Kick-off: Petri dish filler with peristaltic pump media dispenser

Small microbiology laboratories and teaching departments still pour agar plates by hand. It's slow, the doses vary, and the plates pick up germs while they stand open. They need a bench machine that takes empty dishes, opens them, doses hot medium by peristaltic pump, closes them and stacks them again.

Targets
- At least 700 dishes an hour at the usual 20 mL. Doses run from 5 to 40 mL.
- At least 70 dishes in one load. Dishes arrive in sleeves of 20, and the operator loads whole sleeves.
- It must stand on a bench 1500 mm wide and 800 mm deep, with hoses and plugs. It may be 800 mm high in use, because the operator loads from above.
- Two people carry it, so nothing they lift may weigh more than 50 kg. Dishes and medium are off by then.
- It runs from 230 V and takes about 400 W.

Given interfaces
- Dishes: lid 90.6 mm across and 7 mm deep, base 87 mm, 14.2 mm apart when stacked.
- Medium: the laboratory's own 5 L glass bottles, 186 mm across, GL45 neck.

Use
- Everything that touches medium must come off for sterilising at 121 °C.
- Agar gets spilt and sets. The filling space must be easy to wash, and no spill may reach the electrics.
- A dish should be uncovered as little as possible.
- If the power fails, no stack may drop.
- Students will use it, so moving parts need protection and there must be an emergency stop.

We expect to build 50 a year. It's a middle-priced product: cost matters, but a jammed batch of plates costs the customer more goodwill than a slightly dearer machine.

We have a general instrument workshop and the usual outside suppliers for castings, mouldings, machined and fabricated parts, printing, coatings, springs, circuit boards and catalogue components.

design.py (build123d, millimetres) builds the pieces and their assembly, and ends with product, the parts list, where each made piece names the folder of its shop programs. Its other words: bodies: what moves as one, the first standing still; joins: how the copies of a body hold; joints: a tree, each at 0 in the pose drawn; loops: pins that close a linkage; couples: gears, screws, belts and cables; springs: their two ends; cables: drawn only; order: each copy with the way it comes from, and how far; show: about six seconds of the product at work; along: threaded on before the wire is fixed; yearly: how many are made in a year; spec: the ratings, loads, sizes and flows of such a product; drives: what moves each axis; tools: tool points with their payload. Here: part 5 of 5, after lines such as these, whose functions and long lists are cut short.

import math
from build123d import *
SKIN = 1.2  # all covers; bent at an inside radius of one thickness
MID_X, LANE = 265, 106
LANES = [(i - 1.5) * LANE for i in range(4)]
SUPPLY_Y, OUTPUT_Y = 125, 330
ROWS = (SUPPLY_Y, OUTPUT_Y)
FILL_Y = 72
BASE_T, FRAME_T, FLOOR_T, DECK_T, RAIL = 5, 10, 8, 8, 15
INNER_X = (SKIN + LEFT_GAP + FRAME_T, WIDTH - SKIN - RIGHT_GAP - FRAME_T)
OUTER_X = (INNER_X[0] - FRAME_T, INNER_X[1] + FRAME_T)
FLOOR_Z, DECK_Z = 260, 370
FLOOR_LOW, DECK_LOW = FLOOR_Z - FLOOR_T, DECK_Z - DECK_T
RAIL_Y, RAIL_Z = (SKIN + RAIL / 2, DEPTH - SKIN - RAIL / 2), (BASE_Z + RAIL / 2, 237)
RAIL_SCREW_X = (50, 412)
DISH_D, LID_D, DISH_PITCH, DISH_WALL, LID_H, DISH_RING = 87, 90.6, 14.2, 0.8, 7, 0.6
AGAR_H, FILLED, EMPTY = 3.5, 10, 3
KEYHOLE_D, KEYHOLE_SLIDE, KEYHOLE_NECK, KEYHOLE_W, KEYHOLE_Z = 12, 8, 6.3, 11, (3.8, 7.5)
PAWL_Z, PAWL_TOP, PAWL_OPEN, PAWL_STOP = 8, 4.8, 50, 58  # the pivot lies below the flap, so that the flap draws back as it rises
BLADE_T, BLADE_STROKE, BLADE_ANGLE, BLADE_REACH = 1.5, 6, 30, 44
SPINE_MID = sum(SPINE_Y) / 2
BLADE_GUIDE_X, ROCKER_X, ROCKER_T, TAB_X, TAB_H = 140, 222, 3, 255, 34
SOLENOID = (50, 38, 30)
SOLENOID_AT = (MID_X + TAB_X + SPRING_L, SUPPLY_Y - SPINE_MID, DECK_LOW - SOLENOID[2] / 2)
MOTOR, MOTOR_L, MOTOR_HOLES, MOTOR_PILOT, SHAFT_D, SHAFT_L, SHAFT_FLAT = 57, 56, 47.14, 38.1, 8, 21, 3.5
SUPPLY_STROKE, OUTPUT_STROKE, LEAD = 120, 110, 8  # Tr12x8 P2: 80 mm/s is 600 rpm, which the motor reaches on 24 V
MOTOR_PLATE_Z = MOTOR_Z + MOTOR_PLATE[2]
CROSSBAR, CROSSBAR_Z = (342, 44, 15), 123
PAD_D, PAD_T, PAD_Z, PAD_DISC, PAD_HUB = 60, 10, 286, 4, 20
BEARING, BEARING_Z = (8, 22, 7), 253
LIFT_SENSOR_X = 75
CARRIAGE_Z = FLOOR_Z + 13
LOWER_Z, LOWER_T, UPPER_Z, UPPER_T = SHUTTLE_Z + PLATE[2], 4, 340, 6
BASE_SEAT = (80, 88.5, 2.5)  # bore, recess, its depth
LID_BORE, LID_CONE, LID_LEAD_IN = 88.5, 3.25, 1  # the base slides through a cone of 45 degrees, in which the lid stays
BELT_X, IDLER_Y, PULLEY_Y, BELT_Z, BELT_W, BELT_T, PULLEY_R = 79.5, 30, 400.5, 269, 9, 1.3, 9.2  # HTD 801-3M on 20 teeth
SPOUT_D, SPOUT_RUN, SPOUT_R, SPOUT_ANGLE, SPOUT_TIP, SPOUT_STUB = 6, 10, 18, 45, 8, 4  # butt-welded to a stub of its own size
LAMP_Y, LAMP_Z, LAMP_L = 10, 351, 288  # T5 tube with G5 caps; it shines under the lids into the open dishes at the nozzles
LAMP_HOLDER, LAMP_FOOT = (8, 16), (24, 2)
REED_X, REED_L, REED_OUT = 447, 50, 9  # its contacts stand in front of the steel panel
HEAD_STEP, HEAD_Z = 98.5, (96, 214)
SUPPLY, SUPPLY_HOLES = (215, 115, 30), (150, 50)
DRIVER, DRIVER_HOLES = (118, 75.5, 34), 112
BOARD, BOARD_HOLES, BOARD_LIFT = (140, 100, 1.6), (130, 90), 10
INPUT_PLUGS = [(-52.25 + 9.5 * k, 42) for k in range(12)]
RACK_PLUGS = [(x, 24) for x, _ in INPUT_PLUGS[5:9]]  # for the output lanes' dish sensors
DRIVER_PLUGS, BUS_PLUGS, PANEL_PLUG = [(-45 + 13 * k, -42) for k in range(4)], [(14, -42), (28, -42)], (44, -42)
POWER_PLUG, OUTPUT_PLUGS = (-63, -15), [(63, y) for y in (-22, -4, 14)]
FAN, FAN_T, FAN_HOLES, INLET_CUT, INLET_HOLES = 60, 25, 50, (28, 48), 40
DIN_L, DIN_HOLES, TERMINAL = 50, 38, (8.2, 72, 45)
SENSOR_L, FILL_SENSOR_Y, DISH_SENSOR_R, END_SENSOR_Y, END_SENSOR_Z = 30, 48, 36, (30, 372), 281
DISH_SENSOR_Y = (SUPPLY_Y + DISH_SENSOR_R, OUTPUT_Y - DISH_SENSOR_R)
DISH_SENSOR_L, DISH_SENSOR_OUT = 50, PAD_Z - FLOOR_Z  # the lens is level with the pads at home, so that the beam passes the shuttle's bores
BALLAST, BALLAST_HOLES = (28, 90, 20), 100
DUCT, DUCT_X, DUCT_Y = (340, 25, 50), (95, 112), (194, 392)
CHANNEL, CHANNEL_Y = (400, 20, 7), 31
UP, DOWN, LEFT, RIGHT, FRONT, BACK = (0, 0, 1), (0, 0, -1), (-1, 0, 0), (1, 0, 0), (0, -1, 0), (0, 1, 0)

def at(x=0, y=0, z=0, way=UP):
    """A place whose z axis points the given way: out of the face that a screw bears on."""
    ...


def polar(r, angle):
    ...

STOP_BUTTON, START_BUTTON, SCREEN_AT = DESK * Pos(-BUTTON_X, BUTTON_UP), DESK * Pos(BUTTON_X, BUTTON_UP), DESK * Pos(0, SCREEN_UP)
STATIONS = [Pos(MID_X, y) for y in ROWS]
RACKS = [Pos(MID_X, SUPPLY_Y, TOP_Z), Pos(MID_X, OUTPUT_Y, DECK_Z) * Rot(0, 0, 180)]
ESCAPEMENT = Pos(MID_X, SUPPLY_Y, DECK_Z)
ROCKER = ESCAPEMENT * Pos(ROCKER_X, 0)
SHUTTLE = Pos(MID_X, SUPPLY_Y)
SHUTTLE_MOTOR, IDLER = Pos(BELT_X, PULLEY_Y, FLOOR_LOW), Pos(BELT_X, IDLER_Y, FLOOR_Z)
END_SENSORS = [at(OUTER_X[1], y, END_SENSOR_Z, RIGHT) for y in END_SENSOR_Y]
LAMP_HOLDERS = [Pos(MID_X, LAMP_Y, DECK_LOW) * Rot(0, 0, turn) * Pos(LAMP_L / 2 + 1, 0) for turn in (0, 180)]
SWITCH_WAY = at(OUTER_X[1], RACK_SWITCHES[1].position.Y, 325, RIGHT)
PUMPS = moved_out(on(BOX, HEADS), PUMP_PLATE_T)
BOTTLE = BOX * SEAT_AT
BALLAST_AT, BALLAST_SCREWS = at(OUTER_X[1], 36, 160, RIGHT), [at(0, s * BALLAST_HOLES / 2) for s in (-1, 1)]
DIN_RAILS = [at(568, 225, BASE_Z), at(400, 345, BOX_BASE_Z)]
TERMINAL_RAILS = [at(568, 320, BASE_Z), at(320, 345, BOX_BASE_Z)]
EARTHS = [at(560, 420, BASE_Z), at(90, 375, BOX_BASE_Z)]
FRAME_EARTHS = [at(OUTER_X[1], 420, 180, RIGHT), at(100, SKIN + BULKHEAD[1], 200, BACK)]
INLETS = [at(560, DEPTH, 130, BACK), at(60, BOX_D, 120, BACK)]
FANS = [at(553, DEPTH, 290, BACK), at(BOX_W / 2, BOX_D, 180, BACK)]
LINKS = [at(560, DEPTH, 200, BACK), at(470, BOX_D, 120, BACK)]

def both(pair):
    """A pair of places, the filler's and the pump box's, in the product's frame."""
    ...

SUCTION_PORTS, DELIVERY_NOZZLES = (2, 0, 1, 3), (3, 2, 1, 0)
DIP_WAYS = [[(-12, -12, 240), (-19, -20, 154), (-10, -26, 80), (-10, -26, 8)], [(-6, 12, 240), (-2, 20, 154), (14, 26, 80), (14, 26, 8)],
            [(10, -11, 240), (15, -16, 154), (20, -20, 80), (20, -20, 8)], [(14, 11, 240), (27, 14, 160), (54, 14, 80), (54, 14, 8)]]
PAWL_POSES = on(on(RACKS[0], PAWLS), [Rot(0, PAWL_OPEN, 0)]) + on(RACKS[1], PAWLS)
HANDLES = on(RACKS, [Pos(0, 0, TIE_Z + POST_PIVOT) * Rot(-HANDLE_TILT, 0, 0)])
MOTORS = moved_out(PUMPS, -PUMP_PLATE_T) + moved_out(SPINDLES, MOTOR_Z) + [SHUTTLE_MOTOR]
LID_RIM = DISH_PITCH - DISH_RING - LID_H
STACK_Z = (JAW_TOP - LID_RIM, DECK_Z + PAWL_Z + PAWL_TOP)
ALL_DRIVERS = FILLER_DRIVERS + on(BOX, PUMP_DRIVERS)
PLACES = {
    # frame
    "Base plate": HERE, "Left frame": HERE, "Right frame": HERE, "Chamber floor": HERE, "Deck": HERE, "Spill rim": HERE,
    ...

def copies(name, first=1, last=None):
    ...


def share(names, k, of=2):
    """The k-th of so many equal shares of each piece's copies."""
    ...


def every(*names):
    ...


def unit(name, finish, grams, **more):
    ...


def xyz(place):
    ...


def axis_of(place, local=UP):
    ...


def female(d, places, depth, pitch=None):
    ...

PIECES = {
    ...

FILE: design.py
    "Panel edging": unit("adhesive-lined rubber edge strip for 1.2 sheet, cut to length", "black rubber", 5, material="rubber"),
    "Frame edging": unit("adhesive-lined rubber edge strip for 10 plate, cut to length", "black rubber", 6, material="rubber"),
    "Petri dish": unit("Petri dish 90 x 14.2, base", "clear", 8, material="PS", prop=True),
    "Dish lid": unit("Petri dish 90 x 14.2, lid", "clear", 7, material="PS", prop=True),
    "Agar": unit("poured agar, 20 mL", "#d8bc3c plastic", 20, prop=True),
}
PIECES["Cross rail"]["threads"] = female(5, [at(x, -RAIL / 2, 0, FRONT) for x in RAIL_SCREW_X], RAIL)

LIFTS = ("supply", "output")

BODIES = {
    "frame": [],
    **{f"rotor {k + 1}": [f"Motor shaft-{k + 1}", f"Pump rotor-{k + 1}"] for k in range(4)},
    **{f"{name} bar": share(["Crossbar", "Ball bushing", "Bushing screw", "Lead nut", "Nut screw", "Lift rod", "Lift rod screw", "Lift pad", "Pad screw"], k) for k, name in enumerate(LIFTS)},
    **{f"{name} spindle": [f"Motor shaft-{k + 5}"] + share(["Lead screw", "Coupling", "Coupling set screw", "Bearing inner ring", "Lock nut"], k) for k, name in enumerate(LIFTS)},
    "shuttle": every("Shuttle carriage", "Riser", "Riser screw", "Shuttle frame", "Shuttle screw", "Cassette dowel", "Lower plate", "Upper plate", "Shuttle post", "Cassette screw", "Belt anchor", "Belt clamp", "Clamp screw"),
    "pulley": ["Motor shaft-7"] + every("Pulley", "Pulley set screw"),
    "idler": every("Idler"),
    "front blade": every("Front blade", "Solenoid plunger", "Plunger screw") + share("Jaw pad", 0),
    "rear blade": every("Rear blade") + share("Jaw pad", 1),
    "rocker": every("Rocker", "Rocker pin"),
    **{f"pawl {k}": [f"Pawl-{k}"] for k in range(1, 17)},
    **{f"handle {k}": [f"Handle-{k}"] for k in (1, 2)},
    "bases": copies("Petri dish", 1, 4),
    "lids": copies("Dish lid", 1, 4),
    "supply stacks": copies("Petri dish", 5, 4 * EMPTY) + copies("Dish lid", 5, 4 * EMPTY),
    "output stacks": copies("Petri dish", 4 * EMPTY + 1) + copies("Dish lid", 4 * EMPTY + 1) + every("Agar"),
}


def joint(name, kind, moves, place, axis=UP, **more):
    return {"name": name, "type": kind, "on": "frame", "moves": moves, "at": xyz(place), "axis": axis_of(place, axis), **more}


def lying(name, parent, row, travel, after, **more):
    return {**joint(name, "slide", name, STATIONS[row] * Pos(LANES[0], 0, STACK_Z[row]), range=travel, after=after, lifts_off=True, **more), "on": parent}


PULLEY_TRAVEL = 20 * 3  # teeth and pitch
TO_FILL, TO_OUTPUT = FILL_Y - SUPPLY_Y, OUTPUT_Y - SUPPLY_Y
PUSH = OUTPUT_STROKE - 4
BASE_DROP = LOWER_Z + LOWER_T - BASE_SEAT[2] - STACK_Z[0]
LID_DROP = UPPER_Z + UPPER_T - LID_CONE + (LID_D - LID_BORE) / 2 - LID_RIM - STACK_Z[0]
CATCH = 12.4  # the stack is lowered so far that the jaws, 3.5 high, face the middle of the 7.2 of bare wall between two lids
LOAD_RISE, TOP_RISE = (PAD_Z + stroke - STACK_Z[0] for stroke in (SUPPLY_STROKE, PUSH))
STACK_RISE = PAD_Z + PUSH + DISH_PITCH - STACK_Z[1]
SEATED = {"escapement": BLADE_STROKE, "bases": BASE_DROP, "lids": LID_DROP}
RAISED = ({"escapement": BLADE_STROKE, **dict.fromkeys(("supply stacks", "lids", "bases"), LOAD_RISE)}, {"output stacks": STACK_RISE})

# The controller runs the shuttle only with both lifts home, and a lift only with the shuttle standing in a row.
# For a change of the front rack it parks the supply pads at the top: they take the stacks off the pawls before the release pins open these.
JOINTS = [
    *[joint(f"pump {k + 1}", "hinge", f"rotor {k + 1}", PUMPS[k], DOWN) for k in range(4)],
    *[joint(f"{name} lift", "slide", f"{name} bar", STATIONS[k] * Pos(0, 0, CROSSBAR_Z), range=[0, (SUPPLY_STROKE, OUTPUT_STROKE)[k]], after=RAISED[k]) for k, name in enumerate(LIFTS)],
    *[joint(f"{name} screw", "hinge", f"{name} spindle", STATIONS[k] * Pos(0, 0, BEARING_Z)) for k, name in enumerate(LIFTS)],
    joint("shuttle", "slide", "shuttle", SHUTTLE * Pos(0, 0, CARRIAGE_Z), BACK, range=[TO_FILL, TO_OUTPUT], after=SEATED),
    joint("shuttle pulley", "hinge", "pulley", SHUTTLE_MOTOR),
    joint("shuttle idler", "hinge", "idler", IDLER),
    joint("escapement", "slide", "front blade", ESCAPEMENT * Pos(0, -SPINE_MID), RIGHT, range=[0, BLADE_STROKE]),
    joint("rocker", "hinge", "rocker", ROCKER),
    joint("rear blade", "slide", "rear blade", ESCAPEMENT * Pos(0, SPINE_MID), LEFT),
    *[joint(f"pawl {k + 1}", "hinge", f"pawl {k + 1}", place, BACK, range=[0, PAWL_STOP - PAWL_OPEN]) for k, place in enumerate(PAWL_POSES[:8])],
    *[joint(f"pawl {k + 9}", "hinge", f"pawl {k + 9}", place, BACK, range=[0, PAWL_STOP], after={"output stacks": STACK_RISE}) for k, place in enumerate(PAWL_POSES[8:])],
    *[joint(f"handle {k + 1}", "hinge", f"handle {k + 1}", place, RIGHT, range=[0, 211.5], holds_by="hand") for k, place in enumerate(HANDLES)],
    lying("bases", "shuttle", 0, [BASE_DROP, LOAD_RISE], {"escapement": BLADE_STROKE, "supply stacks": LOAD_RISE, "lids": LOAD_RISE}, holds_by=["Petri dish-1", "Jaw pad-1"]),
    lying("lids", "shuttle", 0, [LID_DROP, LOAD_RISE], {"escapement": BLADE_STROKE, "supply stacks": LOAD_RISE, "bases": BASE_DROP}, holds_by=["Dish lid-1", "Jaw pad-1"]),
    lying("supply stacks", "frame", 0, [-DISH_PITCH, LOAD_RISE], SEATED, holds_by=["Petri dish-5", "Dish lid-1"]),
    lying("output stacks", "frame", 1, [0, STACK_RISE], {}, holds_by="load"),  # the next dish pushes them up, and they fall back on the pawls
]

COUPLES = [
    *[{"follows": f"{name} screw", "drive": f"{name} lift", "ratio": -360 / LEAD, "between": [f"Lead screw-{k + 1}", f"Lead nut-{k + 1}"], "unit": True} for k, name in enumerate(LIFTS)],
    {"follows": "shuttle pulley", "drive": "shuttle", "ratio": -360 / PULLEY_TRAVEL, "between": ["Pulley-1", "Belt clamp-1"], "belt": "Belt-1"},
    {"follows": "shuttle idler", "drive": "shuttle pulley", "between": ["Idler-1", "Pulley-1"], "belt": "Belt-1"},
]

# The drivers' currents limit what a finger can meet: 1.0 A peak gives the supply lift 0.30 N m (100 N takes 0.22, and 21 V at 80 mm/s), 1.9 A gives the shuttle 0.58 N m.
# The output lift raises the full stacks through the pawls, which act as levers against it: 1.46 A peak gives it 0.44 N m.
# The lead screws do not lock: without power a hand pushes a lift back. Jaws and pawls hold the stacks only between moves; a stack that stands on a lift can drop, and the brakes against that are not drawn yet.
DRIVES = [
    *[{"joint": f"pump {k}", "by": [f"Stepper motor-{k}", f"Motor shaft-{k}"], "rated": 0.8, "peak": 1.2, "speed": 2400} for k in range(1, 5)],
    {"joint": "supply lift", "by": ["Stepper motor-5", "Motor shaft-5"], "rated": 100, "peak": 140, "speed": 80},
    {"joint": "output lift", "by": ["Stepper motor-6", "Motor shaft-6"], "rated": 145, "peak": 200, "speed": 60},
    {"joint": "shuttle", "by": ["Stepper motor-7", "Motor shaft-7"], "rated": 40, "peak": 60, "speed": 120},
    {"joint": "escapement", "by": ["Solenoid-1", "Solenoid plunger-1"], "rated": 30, "peak": 30, "speed": 50},
]


def pairs(first, second, how):
    """Joins each of the first copies to its share of the second."""
    return [[a, second[k * len(second) // len(first)], how] for k, a in enumerate(first)]


JOINS = [
    *pairs(every("Deck dowel"), ["Left frame-1", "Right frame-1"], "press"),
    *pairs(every("Release pin", "Front rack dowel"), ["Deck-1"], "press"),
    *pairs(every("Rack magnet"), every("Rack base"), "glue"),  # epoxy, which also seals them in
    ["Spill rim-1", "Deck-1", "glue"],  # sealing adhesive, all round
    *pairs(every("Light baffle"), every("Nozzle body"), "press"),
    *pairs(every("Jaw pad"), every("Front blade", "Rear blade"), "glue"),  # by their own adhesive
    *pairs(every("Cassette dowel"), ["Shuttle frame-1"], "press"),
    *pairs(every("Lower plate"), ["Shuttle frame-1"], "rests"),
    *pairs(every("Wiper lip"), every("Wiper"), "snap"),  # the ring is folded, and springs into its groove
    *pairs(every("Rocker pin"), ["Rocker-1"], "press"),
    *pairs(every("Handle pin"), every("Handle post"), "press"),
    *pairs(every("Pawl pin"), [f"Pawl block-{k}" for k in (2, 3, 4, 7, 8, 9)], "glue"),  # retaining compound
    *pairs(every("End pawl pin"), [f"Pawl block-{k}" for k in (1, 5, 6, 10)], "glue"),
    *pairs(every("Wiper clip"), every("Wiper"), "snap"),
    *pairs(every("Lower buffer"), every("Guide shaft"), "press"),
    *pairs(every("Supply buffer", "Output buffer"), every("Guide shaft"), "press"),
    *pairs(every("Console insert", "Screen insert"), ["Console-1"], "press"),  # knurled inserts, melted in with heat
    *pairs(every("Cap port"), ["Cap disc-1"], "weld"),  # laser, all round from below
    *pairs(every("Window cheek", "Window ledge"), ["Window pane-1"], "glue"),  # two-part acrylic adhesive
    *pairs(every("Pump head adaptor"), every("Pump head body"), "press"), *pairs(every("Pump head front"), every("Pump head body"), "press"),
    ["Window magnet-1", "Window pane-1", "glue"],
    ["Screen surround-1", "Console-1", "glue"], ["Screen gasket-1", "Touch screen-1", "glue"],
    *pairs(every("Wiring duct"), ["Chamber floor-1"], "glue"), *pairs(every("Cable channel", "Seam baffle"), ["Deck-1"], "glue"),  # by their own adhesive
    ["Panel edging-1", "Front panel-1", "glue"], ["Frame edging-1", "Right frame-1", "glue"],  # likewise
    *pairs(every("Spout"), every("Nozzle body"), "weld"),  # orbital TIG, right through the wall
    *pairs(every("Safety relay", "Stop relay"), every("DIN rail")[::2], "snap"),
    *pairs(every("Terminal block"), every("DIN rail")[1::2], "snap"), *pairs(every("Earth terminal"), every("DIN rail")[1::2], "snap"),
    *[["UV tube-1", holder, "snap"] for holder in every("Lamp holder")],  # G5 holders lock it by a quarter turn
    ["Rack base-1", "Top cover-1", "rests"], ["Rack base-2", "Deck-1", "rests"], ["Waste tray-1", "Chamber floor-1", "rests"], ["Bottle-1", "Pump hood-1", "rests"],
    # The hoses stretch over their barbs
    ["Vent hose-1", "Cap port-5", "press"], ["Vent filter-1", "Vent hose-1", "press"], ["Drain hose-1", "Drain fitting-1", "press"], ["Drain hose-1", "Drain outlet-1", "press"],
    *[[f"{kind} {k + 1}-1", barb_on, "press"] for k in range(4) for kind, barb_on in (
        ("Dip tube", f"Cap port-{k + 1}"), ("Suction hose", f"Cap port-{SUCTION_PORTS[k] + 1}"), ("Suction hose", f"Hose joiner-{2 * k + 1}"), ("Pump tube", f"Hose joiner-{2 * k + 1}"),
        ("Pump tube", f"Hose joiner-{2 * k + 2}"), ("Delivery hose", f"Hose joiner-{2 * k + 2}"), ("Delivery hose", f"Nozzle barb-{DELIVERY_NOZZLES[k] + 1}"))],
]

# ---------------------------------------------------------------- order of assembly


def place_of(copy):
    name, _, number = copy.rpartition("-")
    return PLACES[name][int(number) - 1]


def put(names, way=UP, travel=450):
    return [{"put": [names] if isinstance(names, str) else names, "from": list(way), "travel": travel}]


def first(name):
    return [{"put": [name] if isinstance(name, str) else name}]


def fit(names, travel=60, sense=UP):
    """Screws, nuts and pins go in along their own axes."""
    ways = {}
    for copy in [names] if isinstance(names, str) else names:
        ways.setdefault(tuple(axis_of(place_of(copy), sense)), []).append(copy)
    return [step for way, some in ways.items() for step in put(some, way, travel)]


def group(name, *steps):
    return [{"group": name, "steps": [step for some in steps for step in some]}]


def laid(names, how):
    return [{"put": [copy], "in_place": how} for copy in names]


def hoses(kind):
    return [f"{kind} {k}-1" for k in range(1, 5)]


def motor(k):
    return [f"Stepper motor-{k}", f"Motor shaft-{k}"]


def lift_groups(k):
    mine, name = lambda piece: share(piece, k), LIFTS[k]
    return (
        group(f"{name} spindle", first(mine("Bearing housing")), *[put([f"Bearing inner ring-{n}", f"Bearing outer ring-{n}"], UP, 30) for n in (2 * k + 1, 2 * k + 2)],
              put(mine("Lead screw"), DOWN, 40), fit(mine("Lock nut")))
        + group(f"{name} bar", first(mine("Crossbar")), fit(mine("Ball bushing") + mine("Lead nut")), fit(mine("Bushing screw") + mine("Nut screw")), fit(mine("Lift rod")), fit(mine("Lift rod screw")))
        + group(f"{name} drive", first(mine("Motor plate")), put(motor(k + 5), DOWN, 60), fit(copies("Motor screw", 4 * k + 1, 4 * k + 4)), put(mine("Coupling"), UP, 40),
                fit(f"Coupling set screw-{2 * k + 1}"), fit(mine("Lift home sensor")), fit(f"Sensor nut-{k + 7}")))


def rack_steps(k):
    mine = lambda piece: share(piece, k)
    pins = [f"End pawl pin-{2 * k + 1}", *mine("Pawl pin"), f"End pawl pin-{2 * k + 2}"]
    pawls = [mine("Pawl")[max(2 * web - 1, 0):2 * web + 1] for web in range(5)]
    spacers = [[], *([copy] for copy in mine("Pawl spacer")), []]
    way = lambda local: axis_of(RACKS[k], local)
    webs = [group(f"pawls {k + 1}.{web + 1}", first(some[0]), *[put(copy, way(RIGHT), 20) for copy in some[1:]], *[put(copy, DOWN, 20) for copy in between], put(pin, way(FRONT), 40), put(block_, way(BACK), 20))
            for web, (block_, pin, some, between) in enumerate(zip(mine("Pawl block"), pins, pawls, spacers))]
    return [step for web in webs for step in web] + group(
        f"rack {k + 1}", first(mine("Rack base")), fit(mine("Rack magnet"), 20), *[put(f"@pawls {k + 1}.{web + 1}", UP, 30) for web in range(5)], fit(mine("Block screw")), fit(mine("Rack pin") + mine("Rack rod")),
        put(mine("Rack top"), UP, 30), fit(mine("Rod screw")), fit(mine("Handle post")), fit(mine("Handle screw")), put(mine("Handle"), UP, 40),
        *[put(pin, axis_of(RACKS[k], way), 30) for pin, way in zip(mine("Handle pin"), (LEFT, RIGHT))])


def rear_group(k, panel, *more):
    mine = lambda piece: share(piece, k)
    return group(f"rear {k + 1}", first(panel), fit(mine("Mains inlet") + mine("Link socket")), fit(mine("Inlet screw")), fit(mine("Inlet nut") + mine("Link nut")),
                 put(mine("Fan"), FRONT, 40), fit(mine("Fan screw")), fit(mine("Fan nut")), fit(mine("Bond screw")), fit(mine("Bond lug")), fit(mine("Bond nut")), *more)


def board_steps(k, drivers):
    mine = lambda piece: share(piece, k)
    return (fit(mine("Power supply") + copies("Stepper driver", *drivers) + mine("Board spacer")) + fit(every(("Supply screw", "Pump supply screw")[k]))
            + fit(copies("Driver screw", 2 * drivers[0] - 1, 2 * drivers[1])) + fit(mine("Control board")) + fit(mine("Board screw")))


def relay_steps(k):
    mine = lambda piece: share(piece, k)
    return (fit(mine("DIN rail") + mine("Earth lug")) + fit(mine("DIN screw") + mine("Earth screw"))
            + [step for copy in every(("Safety relay", "Stop relay")[k]) + mine("Terminal block") + mine("Earth terminal") for step in put(copy, UP, 20)])


def cassette_group(k):
    mine = lambda piece: share(piece, k, 4)
    screws = mine("Cassette screw")
    return group(f"cassette {k + 1}", first(mine("Lower plate")), fit(mine("Shuttle post")), fit(screws[:2]), fit(mine("Upper plate")), fit(screws[2:]))


def by_window(name, up, aside=0):
    """What is washed goes in and out by the window's opening, with the deck and the covers on."""
    return [{"put": [name], "path": [[0, 0, up], *[[aside, 0, 0]] * bool(aside), [0, -220, 0]]}]


def dish_steps(row):
    count, start = ((EMPTY, 0), (FILLED, 4 * EMPTY))[row]
    steps = []
    for n in range(start, start + 4 * count, 4):
        steps += put(copies("Petri dish", n + 1, n + 4), UP, 360)
        steps += put(copies("Agar", n - start + 1, n - start + 4), UP, 360) * row
        steps += put(copies("Dish lid", n + 1, n + 4), UP, 360)
    return steps


# Medium thread lock goes on the studs of rods, pins and posts, on all set screws, and on the screws of motors, pads, lead nuts, bushings, blades, rocker and plunger.
# Base plates, right frame and bulkhead have earth leads; serrated screws bond left frame, deck and pump posts to them. Threads and the panels' screw seats are masked, so that each panel is bonded by its screws.
# "wound": the belt is an endless one, laid over both wheels and tensioned at the motor; "opened": edge strips are cut lengths, pushed on round the rim
# "threaded": hoses are pushed on their barbs, the dip tubes before the disc is set on the bottle, and pump tubes are laid under the open flip tops
ORDER = [
    *lift_groups(0), *lift_groups(1),
    *group("shuttle drive", first(motor(7)), put("Pulley-1", UP, 40), fit("Pulley set screw-1")),
    *group("chamber", first("Chamber floor-1"), fit(every("Wiper")), fit(every("Wiper lip"), 20), put(every("Wiper clip"), DOWN, 20), fit("Drain fitting-1"), fit("Drain nut-1"), put("@supply spindle", UP, 200), put("@output spindle", UP, 200), fit(every("Bearing cap")), fit(every("Housing screw")),
           put(every("Guide shaft"), DOWN, 200), fit(copies("Shaft screw", 1, 4)), put(every("Supply buffer", "Output buffer"), DOWN, 200), put("@supply bar", DOWN, 220), put("@output bar", DOWN, 220),
           put(every("Lower buffer"), DOWN, 60), put("@supply drive", DOWN, 60), put("@output drive", DOWN, 60), fit(copies("Shaft screw", 5, 8)), fit(["Coupling set screw-2", "Coupling set screw-4"]),
           fit(every("Dish sensor")), fit(copies("Sensor nut", 3, 6) + copies("Sensor nut", 12, 15)),
           *[put([f"Shuttle rail-{k}", f"Shuttle carriage-{k}"], UP, 40) for k in (1, 2)], fit(every("Track screw", "Shuttle buffer")),
           put("@shuttle drive", DOWN, 60), fit(copies("Motor screw", 9, 12)), put(["Idler-1", "Idler hub-1"], UP, 40), laid(["Belt-1"], "wound"), fit("Guard spacer-1"),
           put("Belt guard-1", UP, 40), fit(["Idler screw-1", "Guard screw-1"]), fit("Idler nut-1"), fit(every("Lift pad")), fit(every("Pad screw")), put(every("Wiring duct"), DOWN, 60)),
    *group("right frame", first("Right frame-1"), put("Deck dowel-2", UP, 30), laid(["Frame edging-1"], "opened"), board_steps(0, (1, 3)),
           fit(every("Shuttle home sensor", "Switch gland", "Lamp ballast")), fit(copies("Sensor nut", 1, 2) + every("Ballast screw"))),
    *group("reed rail", first("Cross rail-2"), fit("Reed switch-1"), fit("Sensor nut-9")),
    *group("screen", first("Touch screen-1"), fit("Screen gasket-1", 20)),
    *group("console", first("Console-1"), fit(every("Console insert", "Screen insert"), 120), [{"put": ["@screen"], "path": [[0, 10, 0], [0, 0, -70], [0, 100, 0]]}], fit(every("Screen screw"), 100), fit("Screen surround-1"),
           fit(["Stop legend-1", "Start button-1"]), fit("Emergency stop button-1"), fit("Stop contacts-1", 90, DOWN), fit("Start nut-1", 90)),
    *group("left riser", first("Riser-1"), fit("Belt anchor-1"), fit("Belt clamp-1"), fit(every("Clamp screw"))),
    *[step for k in range(1, 5) for step in group(f"nozzle {k}", first(f"Nozzle body-{k}"), put(f"Spout-{k}", BACK, 20), put(f"Nozzle holder-{k}", DOWN, 40), fit(f"Nozzle set screw-{k}"), fit(f"Light baffle-{k}", 30))],
    *group("nozzle bar", first("Nozzle bar-1"), *[put(f"@nozzle {k}", UP, 40) for k in range(1, 5)], fit(every("Holder screw"))),
    *group("rocker", first("Rocker-1"), fit(every("Rocker pin"))),
    *group("shuttle frame", first("Shuttle frame-1"), fit(every("Cassette dowel"))), *[step for k in range(4) for step in cassette_group(k)],
    *group("deck", first("Deck-1"), fit(every("Release pin", "Front rack dowel", "Rear rack dowel", "Rack switch", "Fill sensor", "Spill rim")), fit(copies("Sensor nut", 10, 11)),
           put(every("Cable channel", "Lamp holder", "Seam baffle"), DOWN, 20), fit(every("Sensor screw", "Lamp screw")), put(["Solenoid-1", "Solenoid plunger-1"], DOWN, 40), fit(every("Solenoid screw")),
           put("Return spring-1", LEFT, 30), put(["Front blade-1", "Rear blade-1"], UP, 60), fit(every("Jaw pad"), 20), fit("Plunger screw-1"), fit(every("Blade bush")), fit(every("Blade screw")),
           put("@rocker", UP, 40), fit("Rocker bush-1"), fit("Rocker screw-1")),
    *rear_group(0, "Rear panel-1", fit("Drain outlet-1"), fit("Drain nut-2")), *rear_group(1, "Pump rear-1"),
    *group("window", first("Window pane-1"), put(every("Window cheek"), BACK, 40), put(every("Window ledge"), BACK, 40), fit("Window magnet-1")),
    *rack_steps(0), *rack_steps(1),
    *group("hood", first("Pump hood-1"), put("Bottle collar-1", UP, 30), fit(every("Collar screw"))),
    *[step for k in range(4) for step in group(
        f"pump {k + 1}", first(f"Pump plate-{k + 1}"), put(motor(k + 1), BACK, 40), fit(share("Pump motor screw", k, 4)),
        put(share(["Pump head adaptor", "Pump head body", "Pump head front", "Pump rotor"], k, 4), FRONT, 40), fit(share("Head screw", k, 4), 80))],
    *group("cap disc", first("Cap disc-1"), fit(every("Cap port"))),
    # the pump box
    *first("Pump base-1"), *fit(every("Pump foot")), *fit(share("Foot nut", 1)), *put(every("Pump post", "Bottle pillar", "Pump bulkhead"), UP, 30), *fit(every("Post screw", "Bulkhead screw")), *board_steps(1, (4, 7)), *relay_steps(1),
    *put("@hood", UP, 260), *fit(every("Hood screw")), *[step for k in range(1, 5) for step in put(f"@pump {k}", FRONT, 80)], *fit(every("Plate screw"), 80),
    *put("@rear 2", BACK, 60), *fit(copies("Panel screw", 17, 22)), *put("Pump side-1", LEFT, 40), *put("Pump side-2", RIGHT, 40), *fit(every("Pump side screw")),
    # the filler
    *put("Base plate-1"), *fit(copies("Filler foot", 1, 2)), *fit(copies("Foot nut", 1, 2)), *put("Left frame-1"), *put("Deck dowel-1", UP, 30), *fit(copies("Frame screw", 1, 3)), *fit("Hose clip-1"), *fit("Clip screw-1"),
    *put(["Cross rail-1", "Cross rail-3", "Cross rail-4"]), *put("@reed rail"), *fit(copies("Rail screw", 1, 4)), *put("@chamber"), *fit(copies("Floor screw", 1, 3)),
    *put("@right frame", RIGHT, 150), *fit(copies("Frame screw", 4, 6)), *fit(copies("Rail screw", 5, 8) + copies("Floor screw", 4, 6)), *relay_steps(0),
    *fit(copies("Filler foot", 3, 4)), *fit(copies("Foot nut", 3, 4)),
    *put("Front panel-1", FRONT, 40), *laid(["Panel edging-1"], "opened"), *fit(copies("Sill screw", 1, 2) + copies("Panel screw", 9, 10) + every("Window post")), *put("@console", FRONT, 60), *fit(copies("Panel screw", 13, 16)),
    *put("@left riser", UP, 120), *put("Riser-2", UP, 120), *fit(every("Riser screw"), 120), *put("@shuttle frame", UP, 120), *fit(every("Shuttle screw"), 120),
    *put("@deck", UP, 60), *fit(copies("Frame screw", 7, 12)), *fit(every("Short spacer", "Long spacer")), *fit(every("Cover spacer", "Carrying spacer")), *put("Top cover-1", UP, 60), *fit(every("Cover screw")),
    *put(every("Carrying handle"), UP, 60), *fit(every("Carrying screw"), 90),
    # the ball plunger is screwed up into its dimple from the open rear, with the rack home; from then on the rack slides over its sprung ball
    {"put": ["@rack 2"], "path": [[KEYHOLE_SLIDE, 0, 0], [0, 0, 360]]}, *put(every("Rack detent", "Detent ball"), DOWN, 30),
    *put("@rear 1", BACK, 60), *fit(copies("Sill screw", 3, 6) + copies("Panel screw", 11, 12)), *laid(["Drain hose-1"], "threaded"), *put("Side panel-1", LEFT, 40), *put("Side panel-2", RIGHT, 40), *fit(copies("Panel screw", 1, 8)),
    *by_window("@cassette 1", 5, LANE), *by_window("@cassette 4", 5, -LANE), *by_window("@cassette 2", 5), *by_window("@cassette 3", 5),
    *by_window("Waste tray-1", 1), *by_window("@nozzle bar", 1), *fit(every("Bar screw"), 30), *put("UV tube-1", FRONT, 80),
    *put("@window", FRONT, 80), *fit(every("Window washer", "Barb ring")), *fit(every("Nozzle barb")), *fit(every("Window screw")), *put("@rack 1", UP, 60), *dish_steps(0), *dish_steps(1),
    # the wet path
    *put("Bottle-1", UP, 40), *laid(["Medium-1"], "poured"), *put("Cap gasket-1", UP, 20), *put("@cap disc", UP, 40), *laid(hoses("Dip tube"), "threaded"), *put("Bottle cap-1", UP, 80),
    *laid(["Vent hose-1"], "threaded"), *fit("Vent filter-1", 30), *laid(hoses("Pump tube"), "threaded"), *fit(every("Hose joiner")[::2], 12, DOWN), *fit(every("Hose joiner")[1::2], 12),
    *laid(hoses("Suction hose") + hoses("Delivery hose"), "threaded"),
]

# ---------------------------------------------------------------- cables


def cable(d, *points, finish="black rubber"):
    """Straight runs between the points, with round bends."""
    points = [Vector(q) for q in points]
    points = [q for q, before in zip(points, [None, *points]) if before is None or (q - before).length > 0.5]
    runs = [b - a for a, b in zip(points, points[1:])]
    stops = [(points[0], runs[0])]
    for k, (a, b) in enumerate(zip(runs, runs[1:])):
        back = min(4 * d * math.tan(math.radians(a.get_angle(b) / 2)), a.length * (0.48 if k else 0.95), b.length * (0.48 if k < len(runs) - 2 else 0.95))
        stops += [(points[k + 1] - a.normalized() * back, a), (points[k + 1] + b.normalized() * back, b)] if back > 0.5 else []
    stops.append((points[-1], runs[-1]))
    return {"d": d, "finish": finish, "through": [["frame", [round(v, 2) for v in q], [round(v, 3) for v in way.normalized()]] for q, way in stops]}


def pair(*points, apart):
    """Two single leads side by side."""
    return [cable(1.6, *(Vector(q) + Vector(apart) * side for q in points), finish=finish) for side, finish in ((1, RED), (-1, "black rubber"))]


def point(place, x=0, y=0, z=0):
    return (place * Pos(x, y, z)).position


def plug(k, spot):
    return point(PLACES["Control board"][k], *spot, BOARD[2])


def fan_leads(k, ahead, rise):
    """From a unit's fan, each lead to its own pin of the plug (JST PH, 2 mm apart)."""
    (x, y), leads = OUTPUT_PLUGS[2], []
    for side, finish in ((-1, RED), (1, "black rubber")):
        start = FAN_LEADS[k] + Vector(side, 0, 0)
        leads.append(cable(1.6, start, AHEAD(start, ahead), point(PLACES["Control board"][k], x, y + side, rise), plug(k, (x, y + side)), finish=finish))
    return leads


def driver_terminal(k, x):
    return point(ALL_DRIVERS[k], x, 6 - DRIVER[1] / 2, 20)


def supply_terminal(k, y):
    return point(PLACES["Power supply"][k], SUPPLY[0] / 2 - 7, y, 16)


def relay_terminal(k, x, y):
    return point(both(DIN_RAILS)[k], x, y, (114, 62)[k])


def terminal(k, pole, way):
    """One of the six ways of a unit's block for 24 V (behind the relay), 0 V or earth; each takes one wire."""
    return point(both(TERMINAL_RAILS)[k], pole * TERMINAL[0], 12 * (way - 2.5), TERMINAL[2])


def across(a, b, x):
    """From a to b in the filler's electrics bay, by way of the plane x."""
    a, b = Vector(a), Vector(b)
    return [a, Vector(x, a.Y, a.Z), Vector(x, b.Y, b.Z), b]


def over(a, b, z, *by):
    """From a to b in either unit, by way of the level z."""
    return [a, Vector(a.X, a.Y, z), *(Vector(*q, z) for q in by), Vector(b.X, b.Y, z), b]


def through_frame(y, z, to, x):
    """Through the window of the right frame plate to a terminal."""
    return across((470, y, z), to, x)


def to_relay(start, x, y, z):
    end = relay_terminal(0, x, y)
    return [*start, Vector(end.X, Vector(start[-1]).Y, z), Vector(end.X, end.Y, z), end]


def down_to(end, z, *start):
    """By way of the level z into a terminal that opens upward."""
    last = Vector(start[-1])
    return [*start, Vector(last.X, last.Y, z), Vector(end.X, end.Y, z), end]


RED, EARTH, SIGNAL = "red rubber", "green rubber", "grey rubber"
PLUS, ZERO, PE = -1, 0, 1
INLET_POLES = [[point(place, x, y, -30) for x, y in ((0, -10), (0, 14))] for place in both(INLETS)]
LUG_ENDS, FRAME_LUG_ENDS = ([point(place, 11, 0, 4) for place in both(lugs)] for lugs in (EARTHS, FRAME_EARTHS))
SWITCH_ENDS = [place.position for place in PLACES["Rack switch"]]
BOND_ENDS = [point(place, 11, 0, 4) for place in PLACES["Bond lug"]]
LINK_ENDS = [point(place, 0, 0, -14) for place in both(LINKS)]
LINK_PLUGS = [point(place, 0, 0, 38) for place in both(LINKS)]
FAN_LEADS = [point(place, 0, -FAN / 2 + 1, -SKIN - FAN_T) for place in both(FANS)]
START_WAY = [point(START_BUTTON, 0, 0, -28), (562, 10, 222), (562, *tuple(plug(0, PANEL_PLUG))[1:]), plug(0, PANEL_PLUG)]
CHANNEL_Z, LAMP_LEAD_Y, SWITCH_LEAD_Y = DECK_LOW - CHANNEL[2] / 2, (23, 25.1), 28
FILL_LEAD_Y = [31.2 + 2.5 * k for k in range(4)]
AHEAD = lambda q, by: q + Vector(0, -by, 0)
OUT_TO = lambda q, x: Vector(x, q.Y, q.Z)

# Rails, in each unit: mains 100-240 V through the inlet's switch and fuse to the supply; earth to the earth block, and from there by a wire each to supply, base plate, rear panel and right frame or bulkhead;
#   24 V 8.8 A from the supply to the control board (0.6 A, 2.6 A with all outputs on), and through the safety relay (pump box: stop relay) and the 24 V block to the drivers (2.8 A a phase, 1.8 A from the rail each), which return by the 0 V block;
#   5 V 0.2 A from the board's regulator to its controller and the drivers' inputs.
# Filler: drivers 1 to 3 run the supply lift (set to 1.0 A peak), the output lift (1.46 A peak) and the shuttle (1.9 A peak); board outputs 1 to 3 switch solenoid (1.5 A, about a second in each cycle), the lamp's ballast (0.4 A) and fan (0.1 A), the first two behind the relay;
#   inputs 1 to 4 fill sensors, 5 to 8 the supply lanes' dish sensors, 9 and 10 lift home, 11 and 12 shuttle ends, 14 to 17 the output lanes' dish sensors; start button and its light by three leads on the panel plug (13); screen and pump box on RS485.
#   Each pin-out and each load has a plug of its own: sensors JST PH 3, drivers (5 V) PH 4, RS485 (24 V) XH 4, solenoid VH 2, lamp XH 2, fan PH 2, supply Phoenix MC 4.
#   The stop button, the window's reed switch and both rack switches have two contacts each, in series in the safety relay's two channels; its third contact holds the pump box's stop relay through the link cable.
#   Drives and lamp run only while the dish sensors see all eight bores shut against fingers and light: the last dish of a supply lane stays on the jaws, and a spare lid on the pawls starts each output lane.
#   A run starts from output lanes that were seen empty, and stops after 20 rows, when the rack is full.
# Pump box: drivers 4 to 7 run pumps 1 to 4; board output 3 runs its fan; its board is the filler's, so the inputs and outputs 1 and 2 stay free.
CABLES = [
    # filler: mains and 24 V
    cable(5, INLET_POLES[0][0], AHEAD(INLET_POLES[0][0], 35), Vector(560, 385, supply_terminal(0, -30).Z), supply_terminal(0, -30)),
    cable(2.5, *down_to(terminal(0, PE, 3), INLET_POLES[0][1].Z, INLET_POLES[0][1], AHEAD(INLET_POLES[0][1], 22)), finish=EARTH),
    cable(2.5, *down_to(terminal(0, PE, 2), 105, supply_terminal(0, -46), OUT_TO(supply_terminal(0, -46), 546)), finish=EARTH),
    cable(2.5, *down_to(terminal(0, PE, 5), 85, LUG_ENDS[0]), finish=EARTH),
    cable(2.5, *down_to(terminal(0, PE, 4), 95, BOND_ENDS[0], AHEAD(BOND_ENDS[0], 30)), finish=EARTH),
    cable(2.5, *down_to(terminal(0, PE, 1), 135, FRAME_LUG_ENDS[0], OUT_TO(FRAME_LUG_ENDS[0], 530), (530, 404, FRAME_LUG_ENDS[0].Z), (548, 404, 160)), finish=EARTH),
    cable(4, *across(supply_terminal(0, 10), plug(0, POWER_PLUG), 590), finish=RED),
    cable(4, *to_relay([supply_terminal(0, 35), (560, 385, 125)], 0, 40, 160), finish=RED),
    cable(3, *to_relay([plug(0, (POWER_PLUG[0], POWER_PLUG[1] + 5)), (555, 126, 97)], -5, -42, 155), finish=RED),
    cable(2.5, *over(relay_terminal(0, 6, 28), terminal(0, PLUS, 0), 150), finish=RED),
    cable(2.5, *down_to(terminal(0, ZERO, 5), 112, supply_terminal(0, 22), OUT_TO(supply_terminal(0, 22), 550))),
    *[cable(2.5, *down_to(terminal(0, pole, k + 1), z, driver_terminal(k, x), OUT_TO(driver_terminal(k, x), terminal(0, pole, 0).X)), finish=finish)
      for k, z in enumerate((230, 250, driver_terminal(2, 0).Z)) for pole, x, finish in ((PLUS, 44, RED), (ZERO, 38, "black rubber"))],
    # filler: drivers and motors
    *[cable(3.5, *across(plug(0, DRIVER_PLUGS[k]), driver_terminal(k, -35), 574 + 4 * k), finish=SIGNAL) for k in range(3)],
    *[cable(5, (MID_X + MOTOR / 2, ROWS[k], 35), (470, ROWS[k], 35), (470, y, 35), *through_frame(y, 180, driver_terminal(k, 15), 584 + 6 * k)) for k, y in enumerate((205, 235))],
    cable(5, (BELT_X + MOTOR / 2, DUCT_Y[1], 207), (470, DUCT_Y[1], 207), *through_frame(246, 207, driver_terminal(2, 15), 590)),
    # filler: sensors
    *[cable(2.5, (MID_X + x, FILL_SENSOR_Y - 6, DECK_LOW - 2.5), (MID_X + x, y, DECK_LOW - 3), (546 + 3 * k, y, DECK_LOW - 3),
            (546 + 3 * k, y, plug(0, INPUT_PLUGS[k]).Z), (546 + 3 * k, *tuple(plug(0, INPUT_PLUGS[k]))[1:]), plug(0, INPUT_PLUGS[k]), finish=SIGNAL) for k, (x, y) in enumerate(zip(LANES, FILL_LEAD_Y))],
    *[cable(2.5, (MID_X + x, y, FLOOR_Z + DISH_SENSOR_OUT - DISH_SENSOR_L), (MID_X + x, y, 208 + 4 * k), (MID_X + x, run, 208 + 4 * k), *through_frame(run, 208 + 4 * k, plug(0, plugs[k]), bay), finish=SIGNAL)
      for y, run, plugs, bay in zip(DISH_SENSOR_Y, (DUCT_Y[0], DUCT_Y[0] + 4), (INPUT_PLUGS[4:], RACK_PLUGS), (544, 540)) for k, x in enumerate(LANES)],
    *[cable(2.5, (MID_X + LIFT_SENSOR_X, ROWS[k], MOTOR_PLATE_Z + 20 - SENSOR_L), (MID_X + LIFT_SENSOR_X, ROWS[k], 55), (470, ROWS[k], 55), (470, y, 55),
            *through_frame(y, 195, plug(0, INPUT_PLUGS[8 + k]), 548), finish=SIGNAL) for k, y in enumerate((214, 226))],
    *[cable(2.5, *across(point(place, 0, 0, 19), plug(0, INPUT_PLUGS[10 + k]), 552), finish=SIGNAL) for k, place in enumerate(END_SENSORS)],
    # filler: solenoid, lamp, fan, console, stop loop, link
    cable(3, Vector(SOLENOID_AT) + Vector(35, 0, -SOLENOID[2] / 2), (575, SOLENOID_AT[1], 290), (575, *tuple(plug(0, OUTPUT_PLUGS[0]))[1:]), plug(0, OUTPUT_PLUGS[0])),
    cable(3, *across(point(BALLAST_AT, 0, 35, BALLAST[2]), plug(0, OUTPUT_PLUGS[1]), 556)),
    *[cable(2, (point(holder, LAMP_HOLDER[0]).X, LAMP_Y + 5, CHANNEL_Z), (MID_X + lane, LAMP_Y + 5, CHANNEL_Z), (MID_X + lane, y, CHANNEL_Z), (x, y, CHANNEL_Z), (x, LAMP_LEAD_Y[0], 290),
            (x, LAMP_LEAD_Y[0], 250), (x, 26, point(BALLAST_AT, 0, BALLAST[1] / 2).Z), finish="white rubber")  # two cores each, in PTFE
      for holder, lane, y, x in zip(LAMP_HOLDERS, (LANES[-1], LANES[0]), LAMP_LEAD_Y, (518, 522))],
    *fan_leads(0, 30, 34),
    cable(4, point(SCREEN_AT, 10, -20, -19.6), (542, -12, 280), (542, 25, 268), (562, *tuple(plug(0, BUS_PLUGS[0]))[1:]), plug(0, BUS_PLUGS[0]), finish=SIGNAL),
    *pair(*START_WAY, apart=(0, 0, 2)), cable(1.6, *START_WAY, finish=SIGNAL),
    cable(4, *to_relay([point(STOP_BUTTON, 15, 0, -35), (535, -37, 231), (535, 20, 231), (566, 45, 231)], 6, -30, 170), finish=RED),
    *[cable(3.5, *to_relay(way, -5, y, z), finish=SIGNAL) for way, y, z in (  # four cores each
        ([(REED_X, SKIN + RAIL + REED_OUT, RAIL_Z[1]), (REED_X, 60, RAIL_Z[1]), (480, 90, 229), (480, 202, 229), (555, 202, 229)], -12, 165),
        ([*over(SWITCH_ENDS[0], Vector(INNER_X[0] + 2, SWITCH_LEAD_Y, CHANNEL_Z), 330, (INNER_X[0] + 2, 70)), (590, SWITCH_LEAD_Y, CHANNEL_Z), (590, SWITCH_LEAD_Y, 185)], -28, 185),
        ([SWITCH_ENDS[1], point(SWITCH_WAY, 0, 0, SWITCH_ENDS[1].X - OUTER_X[1]), point(SWITCH_WAY, 0, 0, 54), (563, SWITCH_ENDS[1].Y, 260)], 4, 260))],
    cable(4, LINK_ENDS[0], AHEAD(LINK_ENDS[0], 40), (568, *tuple(plug(0, BUS_PLUGS[1]))[1:]), plug(0, BUS_PLUGS[1]), finish=SIGNAL),
    cable(3, *to_relay([LINK_ENDS[0], AHEAD(LINK_ENDS[0], 30)], -6, 45, 150), finish=RED),
    cable(7, LINK_PLUGS[0], (560, 540, 200), (500, 540, 4), (-100, 540, 4), (LINK_PLUGS[1].X, 500, LINK_PLUGS[1].Z), LINK_PLUGS[1], finish=SIGNAL),
    # pump box
    cable(5, INLET_POLES[1][0], AHEAD(INLET_POLES[1][0], 40), Vector(*tuple(supply_terminal(1, 30))[:2], 110), supply_terminal(1, 30)),
    cable(2.5, *down_to(terminal(1, PE, 3), INLET_POLES[1][1].Z, INLET_POLES[1][1], AHEAD(INLET_POLES[1][1], 15)), finish=EARTH),
    cable(2.5, *over(supply_terminal(1, 46), terminal(1, PE, 2), 115, (-375, 360), (-320, 360)), finish=EARTH),
    cable(2.5, *over(LUG_ENDS[1], terminal(1, PE, 4), 100), finish=EARTH),
    cable(2.5, *down_to(terminal(1, PE, 5), 94, BOND_ENDS[1], AHEAD(BOND_ENDS[1], 14)), finish=EARTH),
    cable(2.5, *down_to(terminal(1, PE, 1), 240, FRAME_LUG_ENDS[1], AHEAD(FRAME_LUG_ENDS[1], -90)), finish=EARTH),
    cable(4, *over(supply_terminal(1, -20), plug(1, POWER_PLUG), 85), finish=RED),
    cable(4, *over(supply_terminal(1, -5), relay_terminal(1, 0, -30), 120), finish=RED),
    cable(2.5, *over(relay_terminal(1, 0, -15), terminal(1, PLUS, 4), 130), finish=RED),
    cable(2.5, *over(supply_terminal(1, 10), terminal(1, ZERO, 5), 124, (-330, 300))),
    *[cable(2.5, *over(terminal(1, pole, k), driver_terminal(3 + k, x), 150 + 5 * k, (-215 + 4 * pole, 130)), finish=finish) for k in range(4) for pole, x, finish in ((PLUS, 44, RED), (ZERO, 38, "black rubber"))],
    *[cable(3.5, *over(plug(1, DRIVER_PLUGS[k]), driver_terminal(3 + k, -35), 90 + 4 * k), finish=SIGNAL) for k in range(4)],
    *[cable(5, point(MOTORS[k], 0, -15, -MOTOR_L), point(MOTORS[k], 0, -15, -MOTOR_L - 22), Vector(*tuple(driver_terminal(3 + k, 15))[:2], HEAD_Z[k % 2] - 15), driver_terminal(3 + k, 15)) for k in range(4)],
    cable(4, LINK_ENDS[1], Vector(LINK_ENDS[1].X, plug(1, BUS_PLUGS[0]).Y + 40, 120), Vector(*tuple(plug(1, BUS_PLUGS[0]))[:2], 120), plug(1, BUS_PLUGS[0]), finish=SIGNAL),
    cable(3, LINK_ENDS[1], AHEAD(LINK_ENDS[1], 20), Vector(*tuple(relay_terminal(1, 0, 25))[:2], 120), relay_terminal(1, 0, 25), finish=RED),
    *fan_leads(1, 15, 97),
]

DOSE = 11 * 360  # 20 mL, at 1.8 mL a turn
PICK = STACK_Z[0] - PAD_Z
ON_PAWLS = STACK_Z[1] - STACK_Z[0]


def step(seconds, **moves):
    return {"move": {name.replace("_", " "): round(to, 2) for name, to in moves.items()}, "seconds": seconds, "steady": True}


def lifted(seconds, row, by, **more):
    """A lift carries the bases to a height above the supply stack's foot, and the lids once they have left their seats."""
    return step(seconds, **{f"{LIFTS[row]}_lift": PICK + by}, bases=by, lids=max(by, LID_DROP), **more)


def pawls(angle):
    return {f"pawl_{k}": angle for k in range(9, 17)}

# The pads take the stacks' weight before the jaws open. The jaws stay open until the next base stands between them, and touch no lid that goes down.
SHOW = [
    step(0.55, supply_lift=PICK), lifted(0.05, 0, 1, supply_stacks=1), step(0.15, escapement=BLADE_STROKE), lifted(0.3, 0, -CATCH, supply_stacks=-CATCH),
    step(0.15, escapement=0), lifted(0.1, 0, -DISH_PITCH, supply_stacks=-DISH_PITCH),
    lifted(0.2, 0, LID_DROP), lifted(0.4, 0, BASE_DROP), step(0.1, supply_lift=0),
    step(0.4, shuttle=TO_FILL), step(1.2, **{f"pump_{k}": DOSE for k in range(1, 5)}), step(1.2, shuttle=TO_OUTPUT),
    step(0.1, output_lift=PICK + BASE_DROP), lifted(0.4, 1, LID_DROP), lifted(0.3, 1, ON_PAWLS - 15),
    lifted(0.1, 1, ON_PAWLS - 11, output_stacks=7.5, **pawls(28)), lifted(0.1, 1, ON_PAWLS - 7, output_stacks=8, **pawls(42)), lifted(0.3, 1, TOP_RISE, output_stacks=STACK_RISE),
    step(0.1, **pawls(0)), lifted(0.2, 1, ON_PAWLS, output_stacks=DISH_PITCH), step(0.6, output_lift=0),
]

SPOUT_MOUTH = Vector(0, SPOUT_RUN, -SPOUT_R) + Vector(0, *polar(SPOUT_R, 90 - SPOUT_ANGLE)) + Vector(0, *polar(SPOUT_TIP - 2, -SPOUT_ANGLE))
FLOWS = [{"of": "agar medium", "bar": 0.5, "bore": 3, "in": xyz(BOTTLE * Pos(DIP_WAYS[SUCTION_PORTS[k]][-1]) * Pos(0, 0, 3)), "out": xyz(PLACES["Spout"][DELIVERY_NOZZLES[k]] * Pos(SPOUT_MOUTH))} for k in range(4)]
LOADS = [{"on": "Pump hood-1", "newtons": 65, "way": list(DOWN), "at": xyz(BOTTLE)}]  # the bottle, full

product = {
    "name": "Four-lane Petri dish filler with peristaltic pump media dispenser",
    "yearly": 50,
    "pieces": PIECES,
    "bodies": BODIES,
    "joins": JOINS,
    "joints": JOINTS,
    "couples": COUPLES,
    "loops": [{"between": ["rocker", blade_], "type": "slot", "at": xyz(ROCKER * Pos(0, s * SPINE_MID, 1)), "axis": list(UP), "along": list(BACK)} for blade_, s in (("front blade", -1), ("rear blade", 1))],
    "springs": [{"copy": "Return spring-1", "from": ["front blade", [MID_X + TAB_X, *SOLENOID_AT[1:]]], "to": ["frame", list(SOLENOID_AT)]}],
    "drives": DRIVES,
    "tools": [{"on": f"Lift pad-{4 * k + 2}", "at": [MID_X + LANES[1], y, PAD_Z], "payload_kg": (2.8, 4.4)[k]} for k, y in enumerate(ROWS)],
    "cables": CABLES,
    "order": ORDER,
    "show": SHOW,
    "spec": {"grams": 62000, "volts": 230, "watts": 400, "flows": FLOWS, "loads": LOADS,
             "work": [{"drive": f"{name} lift", "by": "motor", "out": f"{name} lift", "travel": stroke, "newtons": push, "rated": rated}
                      for name, stroke, push, rated in zip(LIFTS, (SUPPLY_STROKE, OUTPUT_STROKE), (30, 115), (100, 145))]},
}
